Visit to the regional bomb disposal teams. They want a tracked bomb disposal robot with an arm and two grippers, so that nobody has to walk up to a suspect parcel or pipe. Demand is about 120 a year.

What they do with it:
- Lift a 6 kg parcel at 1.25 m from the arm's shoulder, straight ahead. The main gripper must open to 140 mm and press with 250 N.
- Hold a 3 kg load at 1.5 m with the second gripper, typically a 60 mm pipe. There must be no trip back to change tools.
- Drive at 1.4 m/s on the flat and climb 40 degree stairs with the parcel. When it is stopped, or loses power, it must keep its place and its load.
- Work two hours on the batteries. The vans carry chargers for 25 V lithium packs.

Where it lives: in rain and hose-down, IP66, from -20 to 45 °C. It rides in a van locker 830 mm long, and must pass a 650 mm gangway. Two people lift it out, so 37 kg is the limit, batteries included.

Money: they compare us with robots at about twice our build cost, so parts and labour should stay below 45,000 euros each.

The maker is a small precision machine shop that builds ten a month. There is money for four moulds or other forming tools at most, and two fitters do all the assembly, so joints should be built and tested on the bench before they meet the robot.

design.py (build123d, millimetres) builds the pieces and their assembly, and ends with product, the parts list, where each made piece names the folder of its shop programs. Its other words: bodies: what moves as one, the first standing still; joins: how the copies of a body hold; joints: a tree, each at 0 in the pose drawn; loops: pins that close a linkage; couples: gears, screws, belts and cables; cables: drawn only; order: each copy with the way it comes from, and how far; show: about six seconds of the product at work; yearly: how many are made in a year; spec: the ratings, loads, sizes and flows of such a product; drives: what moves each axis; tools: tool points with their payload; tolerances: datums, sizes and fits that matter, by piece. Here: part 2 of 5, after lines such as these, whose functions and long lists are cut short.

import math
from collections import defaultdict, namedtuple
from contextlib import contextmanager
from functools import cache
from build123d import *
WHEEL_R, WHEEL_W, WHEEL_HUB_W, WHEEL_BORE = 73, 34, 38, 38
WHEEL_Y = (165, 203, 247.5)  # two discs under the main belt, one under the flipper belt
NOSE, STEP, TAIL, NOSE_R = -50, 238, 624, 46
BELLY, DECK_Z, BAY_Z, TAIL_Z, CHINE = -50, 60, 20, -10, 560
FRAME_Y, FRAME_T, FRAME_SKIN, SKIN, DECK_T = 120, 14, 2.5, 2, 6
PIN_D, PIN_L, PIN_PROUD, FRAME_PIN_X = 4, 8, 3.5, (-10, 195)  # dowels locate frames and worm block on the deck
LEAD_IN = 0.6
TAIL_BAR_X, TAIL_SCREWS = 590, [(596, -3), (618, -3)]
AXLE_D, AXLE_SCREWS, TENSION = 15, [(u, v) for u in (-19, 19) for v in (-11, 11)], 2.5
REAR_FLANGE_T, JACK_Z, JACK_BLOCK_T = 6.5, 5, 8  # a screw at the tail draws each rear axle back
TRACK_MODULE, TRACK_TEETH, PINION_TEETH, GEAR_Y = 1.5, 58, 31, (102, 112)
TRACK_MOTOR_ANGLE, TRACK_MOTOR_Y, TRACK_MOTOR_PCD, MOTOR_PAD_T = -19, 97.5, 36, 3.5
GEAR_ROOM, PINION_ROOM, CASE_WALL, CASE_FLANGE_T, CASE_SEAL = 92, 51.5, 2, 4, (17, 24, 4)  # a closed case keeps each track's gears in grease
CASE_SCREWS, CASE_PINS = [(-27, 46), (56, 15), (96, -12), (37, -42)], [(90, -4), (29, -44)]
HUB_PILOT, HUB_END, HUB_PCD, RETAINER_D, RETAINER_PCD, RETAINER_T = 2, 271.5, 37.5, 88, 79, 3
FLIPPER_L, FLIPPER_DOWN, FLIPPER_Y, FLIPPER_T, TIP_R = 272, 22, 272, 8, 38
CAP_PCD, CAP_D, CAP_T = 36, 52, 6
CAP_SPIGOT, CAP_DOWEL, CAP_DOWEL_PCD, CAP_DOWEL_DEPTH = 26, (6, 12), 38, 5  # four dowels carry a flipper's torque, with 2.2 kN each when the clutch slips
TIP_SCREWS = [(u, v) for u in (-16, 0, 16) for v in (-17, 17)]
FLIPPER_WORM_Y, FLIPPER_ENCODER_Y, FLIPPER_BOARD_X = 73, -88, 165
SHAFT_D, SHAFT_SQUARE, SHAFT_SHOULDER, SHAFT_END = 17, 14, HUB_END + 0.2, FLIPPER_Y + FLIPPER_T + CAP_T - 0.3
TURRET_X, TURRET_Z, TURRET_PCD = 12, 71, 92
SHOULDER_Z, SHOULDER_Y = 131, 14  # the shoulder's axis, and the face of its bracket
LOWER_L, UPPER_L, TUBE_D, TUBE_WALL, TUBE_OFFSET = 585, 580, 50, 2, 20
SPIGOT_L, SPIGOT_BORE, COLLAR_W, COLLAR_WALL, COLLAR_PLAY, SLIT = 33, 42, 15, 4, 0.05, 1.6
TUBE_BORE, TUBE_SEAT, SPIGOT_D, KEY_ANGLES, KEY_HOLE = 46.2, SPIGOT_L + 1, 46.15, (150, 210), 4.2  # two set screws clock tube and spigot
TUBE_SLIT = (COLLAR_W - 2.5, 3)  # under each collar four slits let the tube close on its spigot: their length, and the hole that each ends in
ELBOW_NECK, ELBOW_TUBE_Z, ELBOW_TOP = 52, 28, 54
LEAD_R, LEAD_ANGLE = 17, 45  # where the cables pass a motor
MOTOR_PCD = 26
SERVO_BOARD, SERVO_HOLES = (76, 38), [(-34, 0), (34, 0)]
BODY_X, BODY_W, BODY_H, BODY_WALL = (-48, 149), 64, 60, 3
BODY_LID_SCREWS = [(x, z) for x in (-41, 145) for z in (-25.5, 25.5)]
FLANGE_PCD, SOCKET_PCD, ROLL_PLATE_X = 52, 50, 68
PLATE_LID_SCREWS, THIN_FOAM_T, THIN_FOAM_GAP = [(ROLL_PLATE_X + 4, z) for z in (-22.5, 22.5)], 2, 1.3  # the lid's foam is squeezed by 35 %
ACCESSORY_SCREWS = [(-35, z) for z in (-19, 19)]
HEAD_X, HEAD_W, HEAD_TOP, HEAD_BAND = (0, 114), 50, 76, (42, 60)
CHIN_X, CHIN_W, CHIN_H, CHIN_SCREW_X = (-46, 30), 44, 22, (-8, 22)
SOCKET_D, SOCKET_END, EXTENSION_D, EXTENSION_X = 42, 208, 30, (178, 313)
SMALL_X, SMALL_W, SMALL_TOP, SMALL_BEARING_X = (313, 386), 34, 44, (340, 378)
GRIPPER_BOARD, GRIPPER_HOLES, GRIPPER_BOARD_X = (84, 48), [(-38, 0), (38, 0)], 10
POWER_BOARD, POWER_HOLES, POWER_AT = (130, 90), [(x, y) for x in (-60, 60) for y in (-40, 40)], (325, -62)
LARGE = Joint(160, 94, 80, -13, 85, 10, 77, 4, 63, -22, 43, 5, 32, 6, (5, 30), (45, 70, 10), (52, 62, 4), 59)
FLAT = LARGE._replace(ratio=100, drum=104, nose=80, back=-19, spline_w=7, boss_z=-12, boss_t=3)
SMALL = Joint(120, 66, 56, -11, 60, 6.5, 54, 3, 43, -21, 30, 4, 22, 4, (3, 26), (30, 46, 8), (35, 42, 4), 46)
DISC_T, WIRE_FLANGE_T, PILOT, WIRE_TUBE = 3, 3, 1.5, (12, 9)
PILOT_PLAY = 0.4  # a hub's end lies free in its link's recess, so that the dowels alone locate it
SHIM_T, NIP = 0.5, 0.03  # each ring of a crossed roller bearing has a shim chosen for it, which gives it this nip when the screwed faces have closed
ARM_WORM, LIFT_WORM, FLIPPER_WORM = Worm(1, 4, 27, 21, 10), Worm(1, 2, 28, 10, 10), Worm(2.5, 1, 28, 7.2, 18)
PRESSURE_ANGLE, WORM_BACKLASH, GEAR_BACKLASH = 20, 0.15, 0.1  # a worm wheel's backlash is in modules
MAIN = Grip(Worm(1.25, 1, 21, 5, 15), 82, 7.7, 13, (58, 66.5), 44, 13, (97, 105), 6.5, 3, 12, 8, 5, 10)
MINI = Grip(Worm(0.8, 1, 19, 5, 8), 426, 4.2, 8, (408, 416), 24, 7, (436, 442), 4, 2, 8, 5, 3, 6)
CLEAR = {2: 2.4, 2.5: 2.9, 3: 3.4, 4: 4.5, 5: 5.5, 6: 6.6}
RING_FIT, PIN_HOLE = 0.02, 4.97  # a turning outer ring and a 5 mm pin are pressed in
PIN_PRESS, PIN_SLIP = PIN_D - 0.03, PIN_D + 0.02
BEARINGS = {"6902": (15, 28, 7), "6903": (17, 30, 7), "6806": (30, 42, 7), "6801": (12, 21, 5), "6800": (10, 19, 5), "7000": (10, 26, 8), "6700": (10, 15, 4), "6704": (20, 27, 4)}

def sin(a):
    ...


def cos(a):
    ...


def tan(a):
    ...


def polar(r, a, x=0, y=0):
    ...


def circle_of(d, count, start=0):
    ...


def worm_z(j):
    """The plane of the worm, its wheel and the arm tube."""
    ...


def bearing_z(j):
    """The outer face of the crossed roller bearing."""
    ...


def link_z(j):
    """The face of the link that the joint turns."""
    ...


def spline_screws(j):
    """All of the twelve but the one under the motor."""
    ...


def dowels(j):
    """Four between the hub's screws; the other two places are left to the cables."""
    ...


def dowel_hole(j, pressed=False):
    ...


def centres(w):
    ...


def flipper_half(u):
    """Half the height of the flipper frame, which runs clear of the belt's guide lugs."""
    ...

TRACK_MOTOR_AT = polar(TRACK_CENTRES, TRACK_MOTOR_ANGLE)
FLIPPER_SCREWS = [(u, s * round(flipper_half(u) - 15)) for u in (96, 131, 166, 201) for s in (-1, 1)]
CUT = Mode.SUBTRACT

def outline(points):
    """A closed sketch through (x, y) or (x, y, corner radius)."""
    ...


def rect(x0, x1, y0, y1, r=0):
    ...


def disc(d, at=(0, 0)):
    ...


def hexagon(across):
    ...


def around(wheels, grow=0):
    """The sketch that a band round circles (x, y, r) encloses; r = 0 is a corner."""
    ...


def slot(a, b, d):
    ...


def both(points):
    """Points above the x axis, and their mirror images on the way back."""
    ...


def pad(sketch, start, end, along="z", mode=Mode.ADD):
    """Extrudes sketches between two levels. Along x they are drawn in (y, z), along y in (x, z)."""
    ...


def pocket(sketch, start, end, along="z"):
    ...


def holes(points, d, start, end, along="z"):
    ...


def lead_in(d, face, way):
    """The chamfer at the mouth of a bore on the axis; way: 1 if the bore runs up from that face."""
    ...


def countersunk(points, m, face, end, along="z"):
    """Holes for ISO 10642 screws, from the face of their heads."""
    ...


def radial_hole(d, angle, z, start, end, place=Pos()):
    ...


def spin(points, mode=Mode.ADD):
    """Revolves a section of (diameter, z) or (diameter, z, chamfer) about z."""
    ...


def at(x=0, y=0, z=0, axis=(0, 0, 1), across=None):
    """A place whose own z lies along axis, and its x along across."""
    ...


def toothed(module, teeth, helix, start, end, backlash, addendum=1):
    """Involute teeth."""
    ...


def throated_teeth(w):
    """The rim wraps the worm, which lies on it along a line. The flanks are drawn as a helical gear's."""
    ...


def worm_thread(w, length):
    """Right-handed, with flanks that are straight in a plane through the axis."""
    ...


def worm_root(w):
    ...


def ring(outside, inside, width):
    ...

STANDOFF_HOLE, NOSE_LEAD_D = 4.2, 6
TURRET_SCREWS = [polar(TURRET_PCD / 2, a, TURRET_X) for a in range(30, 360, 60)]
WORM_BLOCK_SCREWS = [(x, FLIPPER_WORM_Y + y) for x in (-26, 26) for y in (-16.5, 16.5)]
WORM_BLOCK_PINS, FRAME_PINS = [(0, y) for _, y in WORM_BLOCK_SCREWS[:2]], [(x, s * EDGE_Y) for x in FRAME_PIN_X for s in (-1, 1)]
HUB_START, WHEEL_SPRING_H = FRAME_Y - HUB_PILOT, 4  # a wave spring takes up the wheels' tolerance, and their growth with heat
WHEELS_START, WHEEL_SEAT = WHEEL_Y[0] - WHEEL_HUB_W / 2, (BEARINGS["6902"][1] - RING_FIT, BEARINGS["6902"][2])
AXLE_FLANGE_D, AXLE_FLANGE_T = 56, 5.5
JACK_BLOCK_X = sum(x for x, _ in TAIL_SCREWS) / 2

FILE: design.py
def make_jack_block():
    """The tail bar's screws hold it on a frame; the jack screw lies in its groove, and bears on its end."""
    half = TAIL - JACK_BLOCK_X
    with BuildPart() as block:
        pad(rect(-half, half, TAIL_Z + 1, JACK_Z + 6, 1), 0, JACK_BLOCK_T)
        pocket(rect(-half, half, JACK_Z - CLEAR[4] / 2, JACK_Z + CLEAR[4] / 2), 0, (REAR_FLANGE_T + CLEAR[4]) / 2)
        holes([(x - JACK_BLOCK_X, z) for x, z in TAIL_SCREWS], CLEAR[4], 0, JACK_BLOCK_T)
    return block.part


def make_end_washer():
    with BuildPart() as washer:
        spin([(CLEAR[5], 0), (19, 0), (22, 1), (22, 4, 0.5), (11.2, 4), (CLEAR[5], 1.15)])
    return washer.part


def make_bearing_retainer():
    with BuildPart() as retainer:
        pad(disc(RETAINER_D) - disc(LARGE.seal[1]), 0, RETAINER_T)
        holes(circle_of(RETAINER_PCD, 4, 45), CLEAR[4], 0, RETAINER_T)
    return retainer.part


GEAR_WEB_T, GEAR_FLANGE_Y = 2.5, HUB_START - 3


def make_track_gear():
    """Quenched and tempered as sold. Its flanks bear 410 MPa at the rated torque and 650 at the peak."""
    web = GEAR_Y[1] - GEAR_WEB_T
    with BuildPart() as gear:
        add(toothed(TRACK_MODULE, TRACK_TEETH, 0, *GEAR_Y, GEAR_BACKLASH))
        pad(disc(LARGE.seal[0]), GEAR_Y[1], FRAME_Y)
        spin([(0, GEAR_Y[0]), (76, GEAR_Y[0]), (76, web), (46, web), (46, GEAR_FLANGE_Y), (27, GEAR_FLANGE_Y), (27, FRAME_Y), (0, FRAME_Y)], CUT)
        holes([(0, 0)], LARGE.bearing[0] + 0.03, HUB_START, FRAME_Y)  # the hub centres it
        holes(circle_of(HUB_PCD, 6), CLEAR[4], GEAR_Y[0], FRAME_Y)
    return gear.part


PINION_BORE, PINION_KEY, PINION_RECESS = 12, (4, 7.8), (34, 5)
PINION_SCREW_Y, PINION_END = FRAME_Y + 2, FRAME_Y + 5.5  # the set screw stands clear of the case's rim, and is tightened before the case goes on


def make_track_pinion():
    with BuildPart() as pinion:
        add(toothed(TRACK_MODULE, PINION_TEETH, 0, *GEAR_Y, GEAR_BACKLASH))
        pad(disc(22), GEAR_Y[1], PINION_END)
        holes([(0, 0)], PINION_RECESS[0], GEAR_Y[0], GEAR_Y[0] + PINION_RECESS[1])
        holes([(0, 0)], PINION_BORE, GEAR_Y[0], PINION_END)
        pocket(rect(0, PINION_KEY[1], -PINION_KEY[0] / 2, PINION_KEY[0] / 2), GEAR_Y[0], PINION_END)
        radial_hole(4, 90, PINION_SCREW_Y, 0, 12)
    return pinion.part


MOTOR_PILOT_HOLE = 22.02
TRACK_MOTOR_SCREWS = [(TRACK_MOTOR_AT[0] + x, TRACK_MOTOR_AT[1] + y) for x, y in circle_of(TRACK_MOTOR_PCD, 4, 0)]
CASE_SEAL_Y = TRACK_MOTOR_Y + 1


def make_left_gear_case():
    """It carries the track motor, and closes on the frame in sealant, on two dowels; a lip seal runs on the cross shaft."""
    gear, pinion = (0, 0, GEAR_ROOM / 2 + CASE_WALL), (*TRACK_MOTOR_AT, PINION_ROOM / 2 + CASE_WALL)
    shell = (disc(2 * gear[2]) + disc(2 * pinion[2], TRACK_MOTOR_AT)).faces()[0]
    waist = [v for v in shell.vertices() if abs(math.hypot(v.X, v.Y) - gear[2]) < 0.01 and abs(math.dist((v.X, v.Y), TRACK_MOTOR_AT) - pinion[2]) < 0.01]
    floor, motor_pad, seal_top = TRACK_MOTOR_Y + CASE_WALL, TRACK_MOTOR_Y + MOTOR_PAD_T, CASE_SEAL_Y + CASE_SEAL[2]
    with BuildPart() as case:
        pad(shell.fillet_2d(7.5, waist), TRACK_MOTOR_Y, FRAME_Y)
        pad(around([gear, pinion, (*CASE_SCREWS[2], 5), (*CASE_PINS[0], 5), gear, (*CASE_SCREWS[0], 5)]), FRAME_Y - CASE_FLANGE_T, FRAME_Y)
        holes([TRACK_MOTOR_AT], PINION_ROOM, motor_pad, FRAME_Y)
        holes([(0, 0)], GEAR_ROOM, floor, FRAME_Y)
        pad(disc(CASE_SEAL[1] + 5), floor, seal_top)
        holes([(0, 0)], CASE_SEAL[1], CASE_SEAL_Y, seal_top)
        holes([(0, 0)], SHAFT_D + 3, TRACK_MOTOR_Y, seal_top)
        lead_in(CASE_SEAL[1], seal_top, -1)
        holes([TRACK_MOTOR_AT], MOTOR_PILOT_HOLE, TRACK_MOTOR_Y, motor_pad)
        countersunk(TRACK_MOTOR_SCREWS, 4, motor_pad, TRACK_MOTOR_Y)
        holes(CASE_SCREWS, CLEAR[4], FRAME_Y - CASE_FLANGE_T, FRAME_Y)
        holes(CASE_PINS, PIN_SLIP, FRAME_Y - CASE_FLANGE_T, FRAME_Y)
    return case.part


def make_right_gear_case():
    with BuildPart() as case:
        add(make_left_gear_case())
        mirror(about=Plane.XZ, mode=Mode.REPLACE)
    return case.part


# ---------------------------------------------------------------- flippers: x runs from the axle to the tip
SHAFT_KEY, SHAFT_KEY_Y = (6, 11.4, 40), FLIPPER_WORM_Y + 1.5  # width, height of the keyway from the axis, length; the size that DIN 6885 gives above 17, for its higher flank
SHAFT_KEY_FLOOR = SHAFT_D / 2 - 3.5
SHAFT_CHAMFER = 1  # it leads the square's corners into the hubs' bearings


def square(across, r=0):
    return rect(-across / 2, across / 2, -across / 2, across / 2, r)


def make_cross_shaft():
    """Ground bar, quenched and tempered as sold to a yield of at least 750 MPa; its square ends carry the flippers. The worm wheel has its own bearings, so the shaft takes torque alone:
    74 MPa at the keyways with the payload ahead, 223 when the clutch slips on one flipper. The two opposed keys bear 100 and 150 MPa."""
    width, _, length = SHAFT_KEY
    with BuildPart() as shaft:
        spin([(0, -SHAFT_END), (SHAFT_D, -SHAFT_END, SHAFT_CHAMFER), (SHAFT_D, SHAFT_END, SHAFT_CHAMFER), (0, SHAFT_END)])
        for s in (-1, 1):
            pocket(slot((0, SHAFT_KEY_Y - (length - width) / 2), (0, SHAFT_KEY_Y + (length - width) / 2), width), s * SHAFT_KEY_FLOOR, s * SHAFT_D / 2, "x")
            pocket(square(2 * SHAFT_D) - square(SHAFT_SQUARE), s * SHAFT_SHOULDER, s * SHAFT_END)
            holes([(0, 0)], 5, s * (SHAFT_END - 13), s * SHAFT_END)
    return shaft.part


CAP_DOWELS, CAP_DOWEL_PRESS, CAP_DOWEL_SLIP = circle_of(CAP_DOWEL_PCD, 4, 45), CAP_DOWEL[0] - 0.03, CAP_DOWEL[0] + 0.02


def make_flipper_plate():
    top, end = FLIPPER_T + 2.5, FLIPPER_L + 25
    with BuildPart() as plate:
        pad(around([(0, 0, 41), (58, -42, 10), (end - 10, -14.5, 10), (end - 10, 14.5, 10), (58, 42, 10)]), 0, FLIPPER_T - 1.5)
        pad(outline(both([(end - 4, 10, 4), (24, 17)])) + disc(62), FLIPPER_T - 1.5, top - 1.5)
        pad(disc(62), top - 1.5, top)
        holes([(0, 0)], CAP_D + 0.4, FLIPPER_T, top)
        pocket([around([(38, s * 7.5, 4.5), (end - 14, s * 4.8, 3)]) for s in (-1, 1)], FLIPPER_T - 2, top)
        pocket(slot((-33, 0), (-45, 0), 10), FLIPPER_T - 3.5, top)  # the notch behind the hub
        holes([(0, 0)], CAP_SPIGOT, 0, top)
        holes(CAP_DOWELS, CAP_DOWEL_PRESS, 0, top)
        holes(circle_of(CAP_PCD, 4) + FLIPPER_SCREWS, 4, 0, top)
        pocket([slot((FLIPPER_L + u - TENSION, v), (FLIPPER_L + u + TENSION, v), CLEAR[3]) for u, v in TIP_SCREWS], 0, top)  # slots tension the belt
        pocket([rect(46, 84, -30, 30, 8), outline(both([(238, 13, 6), (92, 26, 8)]))], 0, 3.5)
    return plate.part


CAP_SQUARE = (SHAFT_SQUARE + 0.04, 2)


def make_flipper_cap():
    """The end screw clamps it on the shaft's shoulder, clear of the hub's bearing."""
    face = FLIPPER_Y + FLIPPER_T
    with BuildPart() as cap:
        spin([(0, SHAFT_SHOULDER), (21, SHAFT_SHOULDER), (CAP_SPIGOT - 0.04, SHAFT_SHOULDER + 1), (CAP_SPIGOT - 0.04, face), (CAP_D, face), (CAP_D, face + CAP_T, 1), (0, face + CAP_T)])
        pocket(square(*CAP_SQUARE), SHAFT_SHOULDER, face + CAP_T)
        countersunk(circle_of(CAP_PCD, 4), 4, face + CAP_T, face)
        holes(CAP_DOWELS, CAP_DOWEL_SLIP, face, face + CAP_DOWEL_DEPTH)
    return cap.part


FLIPPER_FRAME_W, FLIPPER_WEB = FLIPPER_Y - WHEEL_Y[2] + WHEEL_W / 2, (17, 20)


def make_flipper_frame():
    """The ribbed block that backs the belt between the wheels."""
    columns, h = [(86, 112), (115, 147), (150, 182), (185, 221)], flipper_half
    cells = [outline([(a, s * 1.5, 4.5), (b, s * 1.5, 4.5), (b, s * (h(b) - 21), 4.5), (a, s * (h(a) - 21), 4.5)]) for a, b in columns for s in (-1, 1)]
    slits = [slot((a + 3, s * (h(a + 3) - 6)), (b - 3, s * (h(b - 3) - 6)), 7) for a, b in [(70, 88), (92, 112), (116, 147), (151, 182), (186, 221)] for s in (-1, 1)]
    with BuildPart() as frame:
        pad(outline(both([(236, h(236), 2), (58, h(58), 2)])) - disc(2 * WHEEL_R + 12) - disc(2 * TIP_R + 12, (FLIPPER_L, 0)), 0, FLIPPER_FRAME_W)
        pocket(cells + slits, 0, FLIPPER_WEB[0])
        pocket(cells + slits, FLIPPER_WEB[1], FLIPPER_FRAME_W)
        pocket([slot((a + 9.5, v), (b - 9.5, w), 7) for (a, v), (b, w) in zip(FLIPPER_SCREWS, FLIPPER_SCREWS[2:])], FLIPPER_WEB[1], FLIPPER_FRAME_W)  # between the screws, under the plate
        holes(FLIPPER_SCREWS, CLEAR[4], 0, FLIPPER_FRAME_W)
        holes(FLIPPER_SCREWS, 8, 0, FLIPPER_FRAME_W - 19)
    return frame.part


TIP_BEARING_Y = (236, 245)


def make_tip_wheel():
    d, w = WHEEL_SEAT
    inner, outer = WHEEL_Y[2] - WHEEL_W / 2, WHEEL_Y[2] + WHEEL_W / 2
    a, b = TIP_BEARING_Y
    cell = ((disc(68) - disc(35)) & rect(1.5, TIP_R, 1.5, TIP_R)).faces()[0]
    cell = cell.fillet_2d(5.2, cell.vertices())
    with BuildPart() as wheel:
        spin([(d, inner, 2), (2 * TIP_R, inner, 1), (2 * TIP_R, outer, 0.7), (70, outer, 0.5), (70, b + w), (d, b + w, 0.4), (d, b), (25, b), (25, a + w), (d, a + w)])
        pocket([Rot(0, 0, 90 * k) * cell for k in range(4)], inner + 3, b + w)
    return wheel.part


def make_tip_axle():
    end, flange, shoulder = TIP_BEARING_Y[0], FLIPPER_Y - AXLE_FLANGE_T, TIP_BEARING_Y[1] + BEARINGS["6902"][2]
    with BuildPart() as axle:
        spin([(0, FLIPPER_Y), (AXLE_FLANGE_D, FLIPPER_Y, 0.5), (AXLE_FLANGE_D, flange, 0.5), (19, flange), (19, shoulder), (AXLE_D, shoulder), (AXLE_D, end, 0.5), (5, end), (5, end + 13), (0, end + 13)])
        holes(TIP_SCREWS, 3, flange, FLIPPER_Y)
    return axle.part


FLIPPER_WORM_SPAN, FLIPPER_THREAD_L, FLIPPER_DRIVE = 25, 28, (6, 9.5)


def make_flipper_worm():
    end, neck = FLIPPER_WORM_SPAN + BEARINGS["7000"][2], worm_root(FLIPPER_WORM) - 1
    with BuildPart() as worm:
        spin([(0, -end), (10, -end, 0.5), (10, -FLIPPER_WORM_SPAN), (neck, -FLIPPER_WORM_SPAN), (neck, FLIPPER_WORM_SPAN), (10, FLIPPER_WORM_SPAN), (10, end, 0.5), (0, end)])
        add(worm_thread(FLIPPER_WORM, FLIPPER_THREAD_L))
        pocket(hexagon(FLIPPER_DRIVE[0]), end - FLIPPER_DRIVE[1], end)
    return worm.part


WORM_BLOCK_END, FLANGE_SCREWS, FLANGE = FLIPPER_WORM_SPAN + 10, [(u, v) for u in (-17.5, 17.5) for v in (-11.7, 11.7)], (-20.5, 20.5, -14.7, 14.7)


def make_motor_shim():
    """Its thickness is chosen so that the motor's pilot just closes the play of the worm's bearings."""
    with BuildPart() as shim:
        pad(rect(*FLANGE, 2) - disc(BEARINGS["7000"][1] + 0.4), 0, SHIM_T)
        holes(FLANGE_SCREWS, CLEAR[3], 0, SHIM_T)
    return shim.part


# The flippers' worm pair runs in a closed case, packed with semi-fluid grease; y = 0 is the middle of the wheel
WORM_ROOM, WORM_CASE_Y, WORM_LID_T, WHEEL_BEARING_Y = 80, (-20.5, 21), 2.5, (-19, 15)
WORM_LID_SCREWS = [polar(45, 215), polar(45, 305), (14, 54), (-14, 54)]


def worm_case_rim(top=()):
    """Round the wheel, with an ear for each lower screw of the lid."""
    rim = (0, 0, WORM_ROOM / 2 + CASE_WALL)
    return around([rim, (*WORM_LID_SCREWS[0], 4), rim, (*WORM_LID_SCREWS[1], 4), *([rim, *top] if top else [])])


def wheel_bearing_seat(face, floor, outside):
    """The lip behind it touches the outer ring only; the ring of the case round it is thinned."""
    d = BEARINGS["6806"][1]
    holes([(0, 0)], d, face, floor, "y")
    holes([(0, 0)], d - 3.5, face, outside, "y")
    pocket(disc(WORM_ROOM - 5) - disc(d + 7), face, outside + math.copysign(WORM_LID_T, face - outside), "y")


def make_worm_block():
    """It stands under the deck, with the worm's axis along x, and takes the forces of the mesh between its own bearings."""
    axis, end, (back, joint), (_, d, w) = (0, centres(FLIPPER_WORM)), WORM_BLOCK_END, WORM_CASE_Y, BEARINGS["7000"]
    seat, floor = -FLIPPER_WORM_SPAN - w, WHEEL_BEARING_Y[0] + BEARINGS["6806"][2]
    plan = (worm_case_rim() + rect(seat - 3.5, end - SHIM_T, 0, DECK_Z)).faces()[0]
    with BuildPart() as block:
        pad(plan.fillet_2d(6.5, [v for v in plan.vertices() if 15 < v.Y < 30]), back, joint, "y")
        holes([(0, 0)], WORM_ROOM, floor, joint, "y")
        wheel_bearing_seat(floor, WHEEL_BEARING_Y[0], back)
        holes([axis], d, seat, end, "x")
        holes([axis], 21, seat - 1, seat, "x")
        holes(WORM_LID_SCREWS, 3, joint - 7.5, joint, "y")
        holes([(u, v + axis[1]) for u, v in FLANGE_SCREWS], 3, end - 8.5, end, "x")
        holes([(x, y - FLIPPER_WORM_Y) for x, y in WORM_BLOCK_SCREWS], 4, DECK_Z - 12.5, DECK_Z)
        holes([(x, y - FLIPPER_WORM_Y) for x, y in WORM_BLOCK_PINS], PIN_PRESS, DECK_Z + PIN_PROUD - PIN_L - 1, DECK_Z)
    return block.part


def make_worm_lid():
    """Its spigot centres the wheel's second bearing; it is laid in sealant."""
    face, joint = WHEEL_BEARING_Y[1], WORM_CASE_Y[1]
    with BuildPart() as lid:
        pad(worm_case_rim([(*place, 4.5) for place in WORM_LID_SCREWS[2:]]), joint, joint + WORM_LID_T, "y")
        pad(disc(WORM_ROOM - 0.1), face, joint, "y")
        wheel_bearing_seat(face, face + BEARINGS["6806"][2], joint + WORM_LID_T)
        countersunk(WORM_LID_SCREWS, 3, joint + WORM_LID_T, joint, "y")
    return lid.part


# ---------------------------------------------------------------- joints: z runs along the axis toward the cover, x toward the tube
def seat_mouths(j, top):
    return [(j.spline, top, -1), (j.bearing[1], 0, -1), (j.seal[1], link_z(j) + 1, 1)]


def joint_seats(j, top):
    """Seats of seal, bearing and circular spline, and the spline's screws."""
    spin([(0, link_z(j)), (j.seal[1], link_z(j)), (j.seal[1], bearing_z(j)), (j.bearing[1], bearing_z(j)), (j.bearing[1], 0), (j.spline, 0), (j.spline, top), (0, top)], CUT)
    for mouth in seat_mouths(j, top):
        lead_in(*mouth)
    holes(spline_screws(j), j.screw, -2.5 * j.screw, 0)


def lead_way(j):
    """Where the cables pass the motor mount, as (y, z)."""
    return polar(LEAD_R, LEAD_ANGLE, -TUBE_OFFSET, worm_z(j))


COVER_SCREW_ANGLES, COVER_RING_UP, COVER_SCREW_UP, DRUM_UP, NOSE_D = (90, 180), 23, 19, 26, 19


def key_holes(d, z, place=Pos()):
    """For the set screws that key collar, tube and spigot; place lies on their axis, with x toward the collar's lug."""
    for angle in KEY_ANGLES:
        radial_hole(d, angle, z, 18, TUBE_D, place)


def drum(j, lean):
    """A joint housing: a drum that flows into the neck and spigot for its tube. lean: the neck's slope on its outer side."""
    axis, top, reach = (-TUBE_OFFSET, worm_z(j)), worm_z(j) + DRUM_UP, j.neck + j.drum / 2 + 3
    inner, outer = (reach * tan(a) for a in (60, lean))
    section = lambda x, y, r: Plane.YZ.offset(x) * disc(2 * r, (y, axis[1]))
    with BuildPart() as housing:
        loft([section(j.neck, axis[0], 28), section(j.neck - reach, axis[0] + (inner - outer) / 2, 28 + (inner + outer) / 2)], ruled=True)
        pad(around([(0, 0, j.drum / 2), (j.neck, axis[0] - 27.5, 0), (j.neck, axis[0] + 27.5, 0)]), j.back, top, mode=Mode.INTERSECT)
        pad(disc(j.nose), link_z(j) + 1, j.back)
        pad(disc(SPIGOT_D, axis), j.neck, j.neck + SPIGOT_L, "x")
        key_holes(KEY_HOLE, COLLAR_W / 2, at(j.neck, *axis, (1, 0, 0)))
        joint_seats(j, top)
        holes([axis], SPIGOT_BORE, j.neck - 13, j.neck + SPIGOT_L, "x")
        holes([axis], NOSE_D + 0.5, 8, j.neck, "x")
        holes([lead_way(j)], 7.5, 20, j.neck, "x")
        holes([(j.neck + NECK_GROOVE[1], axis[1])], 3, axis[0] - 30, axis[0], "y")
        for angle in COVER_SCREW_ANGLES:
            radial_hole(3, angle, axis[1] + COVER_SCREW_UP, j.spline / 2 - 1, j.drum / 2 + 1)
    return housing.part


def make_large_drum():
    return drum(LARGE, 8)


def make_wrist_drum():
    return drum(SMALL, -5)


TURRET_COVER_SCREWS, TURRET_FLOOR, TURRET_FACE = [polar(47.5, a) for a in (55, 180, 305)], 12, FLAT.neck - 13


def make_turret_housing():
    """It hangs under the deck."""
    j, r, top = FLAT, FLAT.drum / 2, worm_z(FLAT) + TURRET_FLOOR
    with BuildPart() as housing:
        pad(around([(0, 0, r), (TURRET_FACE + 7, -42, 4)]) & rect(-r, TURRET_FACE, -r - 1, r + 1), j.back, top)
        pad(disc(j.nose - 0.05), link_z(j) + 1, j.back)
        joint_seats(j, top)
        holes([(x - TURRET_X, y) for x, y in TURRET_SCREWS], 4, j.back, j.back + 12.5)
        holes(TURRET_COVER_SCREWS, 3, top - 8, top)
        holes([(-TUBE_OFFSET, worm_z(j))], NOSE_D + 0.1, 20, TURRET_FACE, "x")
        holes([(TURRET_FACE - 5, worm_z(j))], 3, -r, -TUBE_OFFSET, "y")
    return housing.part


READER_X, READER_SIZE, READER_SEAT = -15.6, (10, 12), 1


def reader(grow=0):
    return rect(-READER_SIZE[0] / 2 - grow, READER_SIZE[0] / 2 + grow, -READER_SIZE[1] / 2 - grow, READER_SIZE[1] / 2 + grow, 3.2 + grow)


def make_turret_cover():
    with BuildPart() as cover:
        pad(disc(FLAT.drum) & rect(-FLAT.drum, TURRET_FACE, -FLAT.drum, FLAT.drum), 0, SKIN)
        holes(TURRET_COVER_SCREWS, CLEAR[3], 0, SKIN)
        holes([(3, 0)], 16, 0, SKIN)
        pocket(Pos(READER_X, 0) * reader(0.1), 0, SKIN)
    return cover.part


COVER_CEILING, COVER_TOP, COVER_PLAY, CONE_SEAT = 25, 30, 0.06, 1.2


def groove(d, floor, z, width):
    return [(d, z - width / 2), (floor, z - width / 2), (floor, z + width / 2), (d, z + width / 2)]


def cover(j, face_d, star):
    """z = 0 is the worm's plane. Six pockets between ribs, round a small hub. Two cone points clock the cover, and with it the read head in its pocket; the O-ring stops short of their holes."""
    d, outer = j.spline - COVER_PLAY, face_d / 2 - 7
    cell = (outline([(2.9, 0), polar(2 * outer, -30, 2.9), polar(2 * outer, 30, 2.9)]) & disc(2 * outer)) - disc(star)
    cell = cell.faces()[0]
    cell = cell.fillet_2d(1.8, cell.vertices())
    with BuildPart() as lid:
        spin([(0, COVER_CEILING), (d - 6, COVER_CEILING), (d - 6, 16), (d, 16, 0.5), *groove(d, j.spline - 2.4, COVER_RING_UP, 2), (d, DRUM_UP), (face_d, DRUM_UP), (face_d, COVER_TOP, 2), (0, COVER_TOP)])
        pocket(Pos(READER_X, 0) * reader(0.03), COVER_CEILING, COVER_CEILING + READER_SEAT)
        for angle in COVER_SCREW_ANGLES:
            radial_hole(1.5, angle, COVER_SCREW_UP, d / 2 - 2, d / 2)
            add(Solid.make_cone(CONE_SEAT, 0.5, CONE_SEAT - 0.5, Plane((*polar(d / 2, angle), COVER_SCREW_UP), z_dir=(-cos(angle), -sin(angle), 0))), mode=CUT)
        pocket([Rot(0, 0, 30 + 60 * k) * cell for k in range(6)], COVER_TOP - 2.5, COVER_TOP)
        holes([(0, 0)], star - 6, COVER_TOP - 2.5, COVER_TOP)
    return lid.part


def make_large_cover():
    return cover(LARGE, 90, 14)


def make_wrist_cover():
    return cover(SMALL, 63, 12)


def sleeve(j):
    """The circular spline presses the bearing's outer ring home through it."""
    with BuildPart() as part:
        outside, inside, start = j.bearing[1] - 0.04, j.cup + 1, j.boss_z - DISC_T + SHIM_T - NIP
        spin([(inside, start), (outside, start, 0.2), (outside, 0), (inside, 0)])
    return part.part


def make_large_sleeve():
    return sleeve(LARGE)


def make_turret_sleeve():
    return sleeve(FLAT)


def make_wrist_sleeve():
    return sleeve(SMALL)


def output_hub(j):
    """z = 0 is the face of the link, into which it is let. The clamp disc, and with it the flexspline, lies flat on its end."""
    seat, land, shoulder = j.bearing[0], j.seal[0], j.seal[2] + 1
    shim, end = shoulder - SHIM_T + NIP, land - PILOT_PLAY
    with BuildPart() as hub:
        spin([(14, -PILOT, 1), (end, -PILOT, 0.4), (end, 0), (land, LEAD_IN), (land, shim, 0.4), (seat, shim), (seat, shoulder + j.bearing[2], 0.4), (14, shoulder + j.bearing[2])])
        holes(circle_of(j.boss_pcd, 6), CLEAR[j.boss_screw], -PILOT, shoulder + j.bearing[2])
        holes(dowels(j), dowel_hole(j, True), -PILOT, shoulder + j.bearing[2])
    return hub.part


def make_large_hub():
    return output_hub(LARGE)


def make_wrist_hub():
    return output_hub(SMALL)


def clamp_disc(j):
    """Between the flexspline and the hub; its rim holds the bearing's inner ring."""
    with BuildPart() as part:
        spin([(14, 0), (j.seal[0], 0, 0.3), (j.seal[0], DISC_T - 0.5), (j.boss, DISC_T), (14, DISC_T)])
        holes(circle_of(j.boss_pcd, 6), CLEAR[j.boss_screw], 0, DISC_T)
        holes(dowels(j), dowel_hole(j), 0, DISC_T)
    return part.part


def make_large_clamp_disc():
    return clamp_disc(LARGE)


def make_wrist_clamp_disc():
    return clamp_disc(SMALL)


SHAFT_Z, ENCODER_T = (-16.5, 7), 3  # the wheel shaft's ends, from the worm's plane


def wire_tube(j):
    """It turns with the output, carries the wheel shaft's bearings, and guides the cables."""
    (d, bore), seat = WIRE_TUBE, j.boss_z + j.boss_t
    shoulder, end = worm_z(j) + SHAFT_Z[0], worm_z(j) + SHAFT_Z[1] + ENCODER_T
    with BuildPart() as tube:
        spin([(bore, j.boss_z - DISC_T + 0.5, 0.5), (13.97, j.boss_z - DISC_T + 0.5, 0.4), (13.97, seat), (j.boss, seat), (j.boss, seat + WIRE_FLANGE_T, 0.3), (14, seat + WIRE_FLANGE_T), (14, shoulder), (d, shoulder), (d, end, 0.3), (bore, end, 0.5)])
        holes(circle_of(j.boss_pcd, 6), CLEAR[j.boss_screw], seat, seat + WIRE_FLANGE_T)
    return tube.part


def make_large_wire_tube():
    return wire_tube(LARGE)


def make_turret_wire_tube():
    return wire_tube(FLAT)


def make_wrist_wire_tube():
    return wire_tube(SMALL)


def wheel_shaft(worm):
    """The throated worm wheel, whose hub is the seat of the wave generator. With the full payload at full reach the shoulder's flanks bear 200 MPa."""
    (low, high), (_, d, w) = SHAFT_Z, BEARINGS["6801"]
    seat = d - RING_FIT / 2
    with BuildPart() as shaft:
        spin([(0, low), (23.96, low, 0.3), (23.96, -10.3), (25.5, -10.3), (25.5, high, 0.3), (0, high)])
        throated_teeth(worm)
        spin([(0, low), (seat, low), (seat, low + w), (19, low + w), (19, high - w), (seat, high - w), (seat, high), (0, high)], CUT)
    return shaft.part


ARM_THREAD_L, MOUNT_Z = 16, (-29, -13, 1)  # the mount's nose, flange and motor face, from the neck's end
THRUST_Z, WORM_END, ARM_DRIVE = -8.5, -1.3, (5, 7.5)  # the seat of the worm's fixed bearing, the worm's end, and its hexagon socket
WORM_JOURNAL = BEARINGS["6800"][0] + RING_FIT / 2  # both inner rings are pressed on, and the bearings have C3 clearance for it
WORM_CLIP_Z, WORM_CLIP = THRUST_Z + BEARINGS["6800"][2], (9.6, 1.1)  # the groove for a circlip DIN 471 10 x 1


def arm_worm(j, w):
    """Its two bearings lie between a collar and a circlip; the motor's hexagon slides in it, and gives torque alone."""
    seat, end, neck, (floor, width) = j.neck + MOUNT_Z[0], j.neck + WORM_END, worm_root(w) - 0.4, WORM_CLIP
    with BuildPart() as worm:
        spin([(0, 0), (neck, 0), (neck, seat - 2), (12, seat - 1), (12, seat), (WORM_JOURNAL, seat), *groove(WORM_JOURNAL, floor, j.neck + WORM_CLIP_Z + width / 2, width), (WORM_JOURNAL, end, 0.3), (0, end)])
        add(worm_thread(w, ARM_THREAD_L))
        pocket(hexagon(ARM_DRIVE[0]), end - ARM_DRIVE[1], end)
    return worm.part


def make_long_worm():
    return arm_worm(FLAT, ARM_WORM)


def make_lift_worm():
    return arm_worm(LARGE, LIFT_WORM)


def make_short_worm():
    return arm_worm(SMALL, ARM_WORM)

MOTOR_SCREWS, MOTOR_SCREW_Z = circle_of(MOTOR_PCD, 3, LEAD_ANGLE + 60), THRUST_Z - 1
NECK_GROOVE, NOSE_GROOVE = (SPIGOT_BORE - 3, -6), (NOSE_D - 2, TURRET_FACE - 5 - FLAT.neck)  # floor and place; a set screw in one takes the worm's thrust


def make_motor_mount():
    """It holds the motor and the worm in a drum's neck. The bearing in its nose floats; the one in its flange takes the thrust both ways."""
    (nose, flange, face), loose, fixed = MOUNT_Z, BEARINGS["6700"][1], BEARINGS["6800"][1]
    with BuildPart() as mount:
        spin([(loose, nose), (NOSE_D, nose, 0.4), *groove(NOSE_D, *NOSE_GROOVE, 3.2), (NOSE_D, flange), (SPIGOT_BORE - 0.04, flange, 0.5), *groove(SPIGOT_BORE - 0.04, *NECK_GROOVE, 3.2),
              (SPIGOT_BORE - 0.04, face, 0.5), (fixed, face, 0.4), (fixed, THRUST_Z), (loose + 2, THRUST_Z), (loose, THRUST_Z - 1)])
        holes(MOTOR_SCREWS, CLEAR[3], flange, face)
        holes(MOTOR_SCREWS, 6, flange, MOTOR_SCREW_Z)
        pocket(slot(polar(LEAD_R, LEAD_ANGLE), polar(26, LEAD_ANGLE), 8), flange, face)
    return mount.part


def make_worm_spacer():
    """Between the inner rings of a worm's two bearings."""
    start = MOUNT_Z[0] + BEARINGS["6700"][2]
    return turned([(10.1, start), (12, start), (12, THRUST_Z), (10.1, THRUST_Z)])


def make_bearing_cap():
    """It centres the motor, whose screws draw it on to the outer ring of the worm's fixed bearing."""
    d, start, face = BEARINGS["6800"][1] - 0.04, WORM_CLIP_Z - NIP, MOUNT_Z[2]
    return turned([(17, start), (d, start, 0.2), (d, face), (16.02, face), (16.02, face - 1.8), (17, face - 1.8)])


CARRIER_SCREWS, CARRIER_SEAT, CARRIER_MID = [(-10, 3), (10, 3)], -5, 8 + SERVO_BOARD[0] / 2


def make_board_carrier():
    """It holds a servo board behind a motor; z runs away from the motor."""
    end = CARRIER_MID + SERVO_BOARD[0] / 2
    with BuildPart() as carrier:
        pad(disc(30) & rect(-15, 15, CARRIER_SEAT - 6, 8), 0, 3)
        pad(outline([(10, 3), (7, 3, 2.6), (7, end), (-7, end), (-7, 3, 2.6), (-10, 3), (-10, 0), (10, 0)]), CARRIER_SEAT - 6, CARRIER_SEAT - 3, "y")
        pad([disc(7, (0, CARRIER_MID + x)) for x, _ in SERVO_HOLES], CARRIER_SEAT - 3, CARRIER_SEAT, "y")
        holes([(0, CARRIER_MID + x) for x, _ in SERVO_HOLES], 2.5, CARRIER_SEAT - 6, CARRIER_SEAT, "y")
        holes(CARRIER_SCREWS, CLEAR[3], 0, 3)
    return carrier.part


def circuit_board(size, screws):
    with BuildPart() as board:
        pad(rect(-size[0] / 2, size[0] / 2, -size[1] / 2, size[1] / 2), 0, 1.6)
        holes(screws, 3.2, 0, 1.6)
    return board.part


def make_servo_board():
    return circuit_board(SERVO_BOARD, SERVO_HOLES)


def make_gripper_board():
    return circuit_board(GRIPPER_BOARD, GRIPPER_HOLES)


def make_power_board():
    return circuit_board(POWER_BOARD, POWER_HOLES)


# ---------------------------------------------------------------- links
CHEEK_T, RISER_Y = 24, 21


def make_turret_bracket():
    """It stands on z = 0; the shoulder's hub bolts to its upright cheek."""
    j, z, back = LARGE, SHOULDER_Z - TURRET_Z, SHOULDER_Y + CHEEK_T
    with BuildPart() as bracket:
        pad(around([(0, 0, 37), (29, back - 2, 2), (-29, back - 2, 2)]), 0, 11)
        pad(outline([(-31, SHOULDER_Y), (-31, -10, 16), (31, -10, 16), (31, SHOULDER_Y)]), 11, 17)
        pad(rect(-31, 31, 11, z) + disc(62, (0, z)), SHOULDER_Y, back, "y")
        holes([(0, 0)], j.seal[0], 0, PILOT)
        holes(circle_of(j.boss_pcd, 6), j.boss_screw, 0, 14.5)
        holes(dowels(j), dowel_hole(j), 0, 10)
        pocket(slot((0, -1), (0, RISER_Y), 7), 0, 13)  # the cables' way from hub to hub
        holes([(0, RISER_Y)], 7, 0, z)
        holes([(0, z)], j.seal[0], SHOULDER_Y, SHOULDER_Y + PILOT, "y")
        holes([(0, z)], 16, SHOULDER_Y, RISER_Y + 6, "y")
        holes([(x, z + v) for x, v in circle_of(j.boss_pcd, 6)], j.boss_screw, SHOULDER_Y, SHOULDER_Y + 17.5, "y")
        holes([(x, z + v) for x, v in dowels(j)], dowel_hole(j), SHOULDER_Y, SHOULDER_Y + 9, "y")
    return bracket.part


FITTING_NECK = at(ELBOW_NECK, 0, ELBOW_TUBE_Z, (1, 0, 0), (0, -1, 0))


def make_elbow_fitting():
    """It lies on the elbow's hub at z = 0, and takes the upper tube along x."""
    j, axis, neck = LARGE, (0, ELBOW_TUBE_Z), ELBOW_NECK
    cell = ((outline([(2.4, 0), polar(40, -30, 2.4), polar(40, 30, 2.4)]) & disc(38)) - disc(13)).faces()[0]
    cell = cell.fillet_2d(1.8, cell.vertices())
    panels = (outline(both([(40, 17), (8, 19)])) - disc(43) - rect(0, 40, -1.2, 1.2)).faces()
    plan = around([(0, 0, 22.5), (neck, -27.5, 0), (neck, 27.5, 0)])
    foot = (disc(j.nose) + (plan & rect(0, 37, -30, 30))).faces()[0]
    with BuildPart() as fitting:
        pad(plan, 0, ELBOW_TOP)
        loft([Plane.YZ.offset(neck) * disc(56, axis), Plane.YZ.offset(neck - 80) * disc(56 + 160 * tan(40), axis)], ruled=True, mode=Mode.INTERSECT)
        pad(foot.fillet_2d(10, [v for v in foot.vertices() if 25 < v.X < 35]), 0, 8)
        pad(disc(SPIGOT_D, axis), neck, neck + SPIGOT_L, "x")
        key_holes(KEY_HOLE, COLLAR_W / 2, FITTING_NECK)
        pocket([Rot(0, 0, 60 * k) * cell for k in range(6)] + [disc(8)] + [panel.fillet_2d(1.8, panel.vertices()) for panel in panels], ELBOW_TOP - 3, ELBOW_TOP)
        holes([axis], 40, neck - 24, neck + SPIGOT_L, "x")
        holes([(0, ELBOW_TUBE_Z + 4)], 22, -6, neck, "x")
        holes([(0, 0)], j.seal[0], 0, PILOT)
        holes([(0, 0)], 18, 0, ELBOW_TUBE_Z + 4)
        holes(circle_of(j.boss_pcd, 6), j.boss_screw, 0, 17.5)
        holes(dowels(j), dowel_hole(j), 0, 9)
    return fitting.part


LOWER_TUBE_L, UPPER_TUBE_L = LOWER_L - 2 * LARGE.neck, UPPER_L - ELBOW_NECK - SMALL.neck


def link_tube(length):
    """It slides off its spigots, which frees the motors and boards in its ends."""
    bore, (slit, stop) = TUBE_D - 2 * TUBE_WALL, TUBE_SLIT
    with BuildPart() as tube:
        spin([(TUBE_BORE, 0, 0.4), (TUBE_D, 0), (TUBE_D, length), (TUBE_BORE, length, 0.4), (TUBE_BORE, length - TUBE_SEAT), (bore, length - TUBE_SEAT), (bore, TUBE_SEAT), (TUBE_BORE, TUBE_SEAT)])
        for z in (COLLAR_W / 2, length - COLLAR_W / 2):
            key_holes(KEY_HOLE, z)
        for along in "xy":
            holes([(0, slit), (0, length - slit)], stop, -TUBE_D, TUBE_D, along)
            pocket([rect(-SLIT / 2, SLIT / 2, z - slit, z + slit) for z in (0, length)], -TUBE_D, TUBE_D, along)
    return tube.part


def make_lower_tube():
    return link_tube(LOWER_TUBE_L)


def make_upper_tube():
    return link_tube(UPPER_TUBE_L)


def collar(tube, wall, width, m):
    """A slit ring with a rounded lug toward +x; its screw comes from -y."""
    x = tube / 2 + wall + m
    with BuildPart() as part:
        pad(disc(tube + 2 * wall), -width / 2, width / 2)
        pad(outline([(tube / 2, -width / 2), (x + width / 2 - 1, -width / 2, width / 2 - 1), (x + width / 2 - 1, width / 2, width / 2 - 1), (tube / 2, width / 2)]), -2 * m, 2 * m, "y")
        fillet([e for e in part.edges().filter_by(Axis.Z) if abs(abs(e.center().Y) - 2 * m) < 0.01 and e.center().X < tube / 2 + wall], 3.2)
        holes([(0, 0)], tube + COLLAR_PLAY, -width / 2, width / 2)
        pocket(rect(0, x + width, -SLIT / 2, SLIT / 2), -width / 2, width / 2)
        holes([(x, 0)], m, 0, 2 * m, "y")
        holes([(x, 0)], CLEAR[m], -2 * m, 0, "y")
        if tube == TUBE_D:
            key_holes(m, 0)
    return part.part


def make_collar():
    return collar(TUBE_D, COLLAR_WALL, COLLAR_W, 4)


SMALL_COLLAR_W = 19


def make_small_collar():
    return collar(EXTENSION_D, COLLAR_WALL, SMALL_COLLAR_W, 3)


# ---------------------------------------------------------------- third link: x runs from the wrist toward the small gripper
BODY_NEAR, BODY_FAR, SADDLE = -BODY_W / 2, BODY_W / 2 - SKIN, (44, 58, 21.8, 7)
HEAD_SCREW = (sum(SADDLE[:2]) / 2, BODY_H / 2 + 3.5)
HEAD_LEAD, CHIN_LEAD = (96, 0), (8, 11)


def body_room():
    return rect(BODY_X[0] + 12, BODY_X[1] - 8, BODY_WALL - BODY_H / 2, BODY_H / 2 - BODY_WALL, 7.5)


def make_wrist_body():
    (x0, x1), h, j = BODY_X, BODY_H / 2, SMALL
    with BuildPart() as body:
        pad(outline(both([(BODY_FAR, h), (BODY_NEAR + 3, h), (BODY_NEAR, h - 3)])), x0, x1, "x")
        pad(rect(SADDLE[0], SADDLE[1], -SADDLE[2], SADDLE[2]), h, h + SADDLE[3])
        pocket(body_room(), BODY_NEAR + 10, BODY_FAR, "y")
        pocket(rect(x0, x1, -h, h) - [disc(5.5, place) for place in BODY_LID_SCREWS], BODY_FAR - THIN_FOAM_GAP, BODY_FAR, "y")  # the lid sits on four lands
        pocket(rect(22, x1 - 8, BODY_WALL - h, h - BODY_WALL, 7.5), BODY_NEAR + 3.5, BODY_FAR, "y")
        pocket([outline([(46, 21, 1.8), (124, 21, 1.8), (124, -21, 1.8), (46, -21, 1.8), (116, -3, 1.8), (116, 3, 1.8)]), outline(both([(112, 1.8, 1.8), (44, 17, 1.8)])), rect(-45, -40, -22, 22, 2)], BODY_NEAR, BODY_NEAR + 1, "y")
        holes([(0, 0)], j.seal[0], BODY_NEAR, BODY_NEAR + PILOT, "y")
        holes([(0, 0)], 13, BODY_NEAR, 0, "y")
        holes(circle_of(j.boss_pcd, 6), j.boss_screw, BODY_NEAR, BODY_NEAR + 10, "y")
        holes(dowels(j), dowel_hole(j), BODY_NEAR, BODY_NEAR + 8, "y")
        holes(BODY_LID_SCREWS, 3, BODY_FAR - 7, BODY_FAR, "y")
        holes(ACCESSORY_SCREWS, 4, BODY_NEAR, BODY_NEAR + 8.5, "y")
        holes([(0, 0)], j.bearing[1], x0, x0 + j.bearing[2] + SHIM_T - NIP, "x")
        holes([(0, 0)], j.seal[1], x0, x0 + 14, "x")
        holes(circle_of(FLANGE_PCD, 4, 45), 3, x0, x0 + 9, "x")
        holes([(0, 0)], 40, x1 - 10, x1, "x")
        holes(circle_of(SOCKET_PCD, 4, 45), 3, x1 - 8, x1, "x")
        for s in (-1, 1):
            holes([HEAD_SCREW], 3, s * (SADDLE[2] - 9.5), s * SADDLE[2], "y")
            countersunk([(ROLL_PLATE_X + 4, y) for y in (-12, 12)], 3, s * h, s * (h - BODY_WALL))
        holes([HEAD_LEAD], 12, h - BODY_WALL, h)
        holes([CHIN_LEAD], 8, -h, BODY_WALL - h)
        holes([(x, 0) for x in CHIN_SCREW_X], 3, -h, BODY_WALL - h)
    return body.part


def make_body_lid():
    with BuildPart() as lid:
        pad(rect(*BODY_X, -BODY_H / 2, BODY_H / 2, 2), 0, SKIN)
        holes(BODY_LID_SCREWS + PLATE_LID_SCREWS, CLEAR[3], 0, SKIN)
        holes([(GRIPPER_BOARD_X + x, y) for x, y in GRIPPER_HOLES], STANDOFF_HOLE, 0, SKIN)
    return lid.part


def make_body_gasket():
    """Closed-cell EPDM foam, stuck under the lid; it runs inside of the corner screws."""
    corners = [Pos(x + math.copysign(7, x), z + math.copysign(7, z)) * square(20, 3) for x, z in BODY_LID_SCREWS]
    with BuildPart() as gasket:
        pad(rect(*BODY_X, -BODY_H / 2, BODY_H / 2) - corners - body_room(), 0, THIN_FOAM_T)
    return gasket.part


FLANGE_T, ROLL_MOTOR_SCREWS = 9, circle_of(26, 4, 45)


def make_front_flange():
    with BuildPart() as flange:
        spin([(40, 0), (BODY_H, 0), (BODY_H, FLANGE_T, 1), (SMALL.seal[1], FLANGE_T, 0.3), (SMALL.seal[1], FLANGE_T - SMALL.seal[2]), (40, FLANGE_T - SMALL.seal[2])])
        holes(circle_of(FLANGE_PCD, 4, 45), CLEAR[3], 0, FLANGE_T)
        holes(circle_of(FLANGE_PCD, 4, 45), 6, FLANGE_T - 3, FLANGE_T)
    return flange.part


def make_roll_plate():
    """It carries the roll motor between the body's top and bottom; its horns take the lid's middle screws, and the cables pass between them."""
    h = BODY_H / 2 - BODY_WALL - 0.05
    with BuildPart() as plate:
        pad(outline(both([(19, 18, 6.5), (BODY_FAR, 18), (BODY_FAR, h), (-19, h, 2)])), 0, 8)
        holes([(z, 4) for _, z in PLATE_LID_SCREWS], 3, BODY_FAR - 7, BODY_FAR, "x")
        holes([(0, 0)], 19, 0, 8)
        holes(ROLL_MOTOR_SCREWS, CLEAR[3], 0, 8)
        holes(ROLL_MOTOR_SCREWS, 6, 0, 4)
        for s in (-1, 1):
            holes([(x, 4) for x in (-12, 12)], 3, s * (h - 9), s * h, "y")
    return plate.part


ZOOM_Z, BACK_CAMERA_Z = 56, 46


def make_camera_head():
    (x0, x1), base, w = HEAD_X, BODY_H / 2, HEAD_W / 2
    with BuildPart() as head:
        pad(outline([(x0, base), (x1, base), (x1, HEAD_TOP - 15), (x1 - 15, HEAD_TOP), (x0 + 3, HEAD_TOP), (x0, HEAD_TOP - 3)]), -w, w, "y")
        pocket(rect(x0 + 4, x1 - 18, 3 - w, w - 3, 6.5), base, HEAD_TOP - 3)
        pocket(rect(x1 - 40, x1 - 5, 3 - w, w - 3, 6.5), base, HEAD_TOP - 17)
        for s in (-1, 1):
            pocket(rect(*HEAD_BAND, base + 8, HEAD_TOP), s * (w - 1.5), s * w, "y")
        holes([HEAD_SCREW], CLEAR[3], -w, w, "y")
        holes([(0, ZOOM_Z)], 26.1, x0, x0 + 5, "x")
        holes([(0, BACK_CAMERA_Z)], 16.1, x1 - 6, x1, "x")
    return head.part


CHIN_Z = -BODY_H / 2 - CHIN_H / 2


def make_chin():
    """The camera housing under the wrist body."""
    (x0, x1), top, w = CHIN_X, -BODY_H / 2, CHIN_W / 2
    with BuildPart() as chin:
        pad(rect(x0, x1, -w, w, 3), top - CHIN_H, top)
        pocket(outline([(-34, -18, 4.5), (-14, -18, 4.5), (-14, 5, 4.5), (16, 5, 4.5), (16, 18, 4.5), (-34, 18, 4.5)]), top - CHIN_H + 2, top)
        for s in (-1, 1):
            pocket([rect(x0, x1, z - 2, z + 2) for z in (top - 7, top - 16)], s * (w - 1.2), s * w, "y")
        holes([(9, CHIN_Z)], 16.1, x0, -30, "x")
        holes([(-10, CHIN_Z)], 12.1, x0, -30, "x")
        holes([(x, 0) for x in CHIN_SCREW_X], CLEAR[3], top - CHIN_H, top)
        holes([(x, 0) for x in CHIN_SCREW_X], 6, top - CHIN_H, top - 9)
    return chin.part


def make_tube_socket():
    length, seat = SOCKET_END - BODY_X[1], EXTENSION_X[0] - BODY_X[1]
    with BuildPart() as socket:
        spin([(37.6, -2), (39.96, -2, 0.3), (39.96, 0), (58, 0), (58, 7, 1.5), (SOCKET_D, 7), (SOCKET_D, length, 1), (EXTENSION_D + 0.15, length, 0.4), (EXTENSION_D + 0.15, seat), (EXTENSION_D + 0.15, seat - 1), (37.6, seat - 1)])
        holes(circle_of(SOCKET_PCD, 4, 45), CLEAR[3], 0, 7)
        holes(circle_of(SOCKET_PCD, 4, 45), 6, 4, 7)
    return socket.part


def make_extension_tube():
    return ring(EXTENSION_D, EXTENSION_D - 2 * TUBE_WALL, EXTENSION_X[1] - EXTENSION_X[0])


SMALL_MOTOR_X, SMALL_MOTOR_SCREWS, SMALL_CAMERA_Z = SMALL_X[0] - SMALL_COLLAR_W, circle_of(16, 2), 30
SMALL_LID_SCREWS = [(SMALL_X[0] + 4, 0), (SMALL_X[1] - 5, 12.5), (SMALL_X[1] - 5, -12.5)]


def make_small_housing():
    (x0, x1), w = SMALL_X, SMALL_W / 2
    mid = (x0 + x1) / 2
    cross = [outline([(mid + s * 5, 28, 1.25), (mid + s * 31, 17.5, 1.25), (mid + s * 31, 38.5, 1.25)]) for s in (-1, 1)] + [outline([(mid, 28 + s * 2, 1.25), (mid - 27, 28 + s * 13, 1.25), (mid + 27, 28 + s * 13, 1.25)]) for s in (-1, 1)]
    with BuildPart() as housing:
        pad(outline([(-w, SMALL_TOP), (-w, -8), (9 - w, -w), (w - 9, -w), (w, -8), (w, SMALL_TOP)]), x0, x1, "x")
        pad(disc(EXTENSION_D - 4.15), SMALL_MOTOR_X, x0, "x")
        holes([(0, 0)], BEARINGS["6704"][1], x0 + 3, x1, "x")
        holes([(0, 0)], 21.5, SMALL_MOTOR_X + 3, x1, "x")
        holes([(0, 0)], 10, SMALL_MOTOR_X, x0, "x")
        holes(SMALL_MOTOR_SCREWS, CLEAR[2], SMALL_MOTOR_X, x0, "x")
        holes([(0, 11.5)], 4, SMALL_MOTOR_X, x0 + 4, "x")  # the cables' way
        pocket(rect(x0 + 8, x1 - 10, 3 - w, w - 3, 5.5), 17, SMALL_TOP)
        holes([(x0 + 15, 0)], 10, 0, 17)
        holes([(0, SMALL_CAMERA_Z)], 16.1, x1 - 12, x1, "x")
        holes(SMALL_LID_SCREWS, 3, SMALL_TOP - 7, SMALL_TOP)
        holes([(sum(SMALL_BEARING_X) / 2 + 2, 0)], 3, -w, 0)
        for s in (-1, 1):
            pocket(cross, s * (w - 1), s * w, "y")
    return housing.part


def make_small_lid():
    with BuildPart() as lid:
        pad(rect(*SMALL_X, -SMALL_W / 2, SMALL_W / 2, 1), 0, SKIN)
        holes(SMALL_LID_SCREWS, CLEAR[3], 0, SKIN)
    return lid.part


# ---------------------------------------------------------------- grippers: x runs from the wrist toward the fingertips; spindles and worms lie along their own z
GRIP_MOTOR_FACE, SPINDLE_END = {MAIN: 35, MINI: 390}, {MAIN: -58, MINI: 315}
GRIP_MOTOR_SCREWS = [(0, -10.5), (0, 10.5)]
SPINDLE_BORE, SPINDLE_TAIL, PLUG_SCREW_Z = {MAIN: 26.1, MINI: 16.1}, {MAIN: 29.6, MINI: 19.6}, 4.5


SMALL_SEAL = (22, BEARINGS["6704"][1], 4)


def spindle_ends(g):
    """Flats and bolt holes for the cheeks, and at the other end the plug's screw."""
    countersunk([(0, SPINDLE_END[g] + PLUG_SCREW_Z)], 3, SPINDLE_TAIL[g] / 2, 0, "x")
    for s in (-1, 1):
        pocket(rect(-g.nose_d, g.nose_d, s * g.inner, s * g.nose_d), g.nose[0] - 0.5, g.nose[1])
    holes([(s * g.bolt_y, sum(g.nose) / 2) for s in (-1, 1)], CLEAR[g.screw + 1], -g.inner, g.inner, "y")


def make_main_spindle():
    g, (d, _, w), seat, end = MAIN, SMALL.bearing, -BODY_X[0], SPINDLE_END[MAIN]
    with BuildPart() as spindle:
        spin([(SPINDLE_BORE[g], end, 0.3), (SPINDLE_TAIL[g], end, 0.3), (SPINDLE_TAIL[g], seat - w - 4), (d, seat - w - 3), (d, seat - w - 1.6), (28.6, seat - w - 1.6), (28.6, seat - w), (d, seat - w), (d, seat), (SMALL.seal[0], seat, 0.4), (SMALL.seal[0], g.nose[0]),
              (g.nose_d, g.nose[0]), (g.nose_d, g.nose[1], 1), (g.shank, g.nose[1]), (g.shank, GRIP_MOTOR_FACE[g]), (SPINDLE_BORE[g], GRIP_MOTOR_FACE[g])])
        spindle_ends(g)
        holes(GRIP_MOTOR_SCREWS, CLEAR[2.5], GRIP_MOTOR_FACE[g], g.nose[0])
        holes(GRIP_MOTOR_SCREWS, 5, GRIP_MOTOR_FACE[g] + 16, g.nose[0])
    return spindle.part


def make_small_spindle():
    g, (d, _, w), end = MINI, BEARINGS["6704"], SPINDLE_END[MINI]
    clip, shoulder = SMALL_BEARING_X[0], SMALL_BEARING_X[1] + w
    with BuildPart() as spindle:
        spin([(SPINDLE_BORE[g], end, 0.3), (SPINDLE_TAIL[g], end, 0.3), (SPINDLE_TAIL[g], clip - 4), (d, clip - 3), (d, clip - 1.3), (19, clip - 1.3), (19, clip), (d, clip), (d, shoulder), (SMALL_SEAL[0], shoulder, 0.3), (SMALL_SEAL[0], SMALL_X[1] + 0.5), (24, SMALL_X[1] + 0.5), (24, 398), (28, 398), (28, 401, 0.5), (10, 401), (10, g.nose[0]),
              (g.nose_d, g.nose[0]), (g.nose_d, g.nose[1], 0.5), (g.shank, g.nose[1]), (g.shank, GRIP_MOTOR_FACE[g]), (SPINDLE_BORE[g], GRIP_MOTOR_FACE[g])])
        spindle_ends(g)
    return spindle.part


PLUG_L, PLUG_LEAD, ROLL_DRIVE = 9, {MAIN: 9, MINI: 5.2}, {MAIN: 8, MINI: 4}  # the hexagon of the roll motor's shaft


def spindle_plug(g):
    """It is screwed in a spindle's tail and takes the roll motor's hexagon."""
    d = SPINDLE_BORE[g] - 0.04
    with BuildPart() as plug:
        spin([(0, -1), (d + 2, -1), (d + 2, 0), (d, 0), (d, PLUG_L - 1, 0.4), (0, PLUG_L - 1)])
        pocket(hexagon(ROLL_DRIVE[g]), -1, PLUG_L)
        holes([(0, PLUG_LEAD[g])], 3.5, -1, PLUG_L)
        radial_hole(3, 0, PLUG_SCREW_Z, 0, d)
    return plug.part


def make_main_plug():
    return spindle_plug(MAIN)


def make_small_plug():
    return spindle_plug(MINI)


SPACER_GROOVE = 25.6


def make_bearing_spacer():
    """A set screw in its groove holds the small spindle in its housing."""
    _, d, w = BEARINGS["6704"]
    with BuildPart() as spacer:
        length = SMALL_BEARING_X[1] - SMALL_BEARING_X[0] - w
        spin([(24.5, 0), (d - 0.04, 0, 0.2), *groove(d - 0.04, SPACER_GROOVE, length / 2, 3.2), (d - 0.04, length, 0.2), (24.5, length), (24.5, length - 1.5), (20.5, length - 1.5), (20.5, 1.5), (24.5, 1.5)])
    return spacer.part


GRIP_DRIVE = {MAIN: 6, MINI: 3}  # the hexagon of the grip motor's shaft
HEX_FIT, SHANK_PLAY = 0.04, 0.05  # a hex pin slides through lever and wheel; a worm runs in its spindle, in grease
WORM_RING = {MAIN: (7, 1.5, 7.5, 2), MINI: (4, 1, 4.35, 1.3)}  # an O-ring seals each shank, squeezed by 17 %: bore, cord, the groove's floor and width
THRUST_T = {MAIN: 4, MINI: 0}  # a needle bearing lies between the main worm and its bridge
# In opening, a worm's collar runs on a thrust bearing on the spindle's nose, at 31 MPa at most: their diameter, the bearing's thickness and the collar's
BACK_THRUST, SOCKET_PLAY = {MAIN: (16, 1.5, 2), MINI: (10, 1, 1.2)}, 0.7  # the socket's floor stays so far off the motor's shaft


def grip_thread_l(g):
    return round(11 * g.worm.module)


def grip_shank(g):
    """The diameter and both ends of the shank on which a worm runs in its spindle."""
    return g.shank - SHANK_PLAY, GRIP_MOTOR_FACE[g] + 2 - g.pivot, g.nose[1] + BACK_THRUST[g][1] - g.pivot + 0.1


def grip_journal(g):
    """The same of its journal in the bridge."""
    return g.journal - SHANK_PLAY, g.bridge[0] - THRUST_T[g] - g.pivot - 0.1, g.bridge[1] - g.pivot


def worm_ring_z(g):
    return g.nose[1] - g.pivot - 5.8


def grip_socket(g):
    """Its mouth and its floor."""
    return grip_shank(g)[1], GRIP_MOTOR_FACE[g] + MOTORS["Main grip motor" if g is MAIN else "Small grip motor"].reach + SOCKET_PLAY - g.pivot
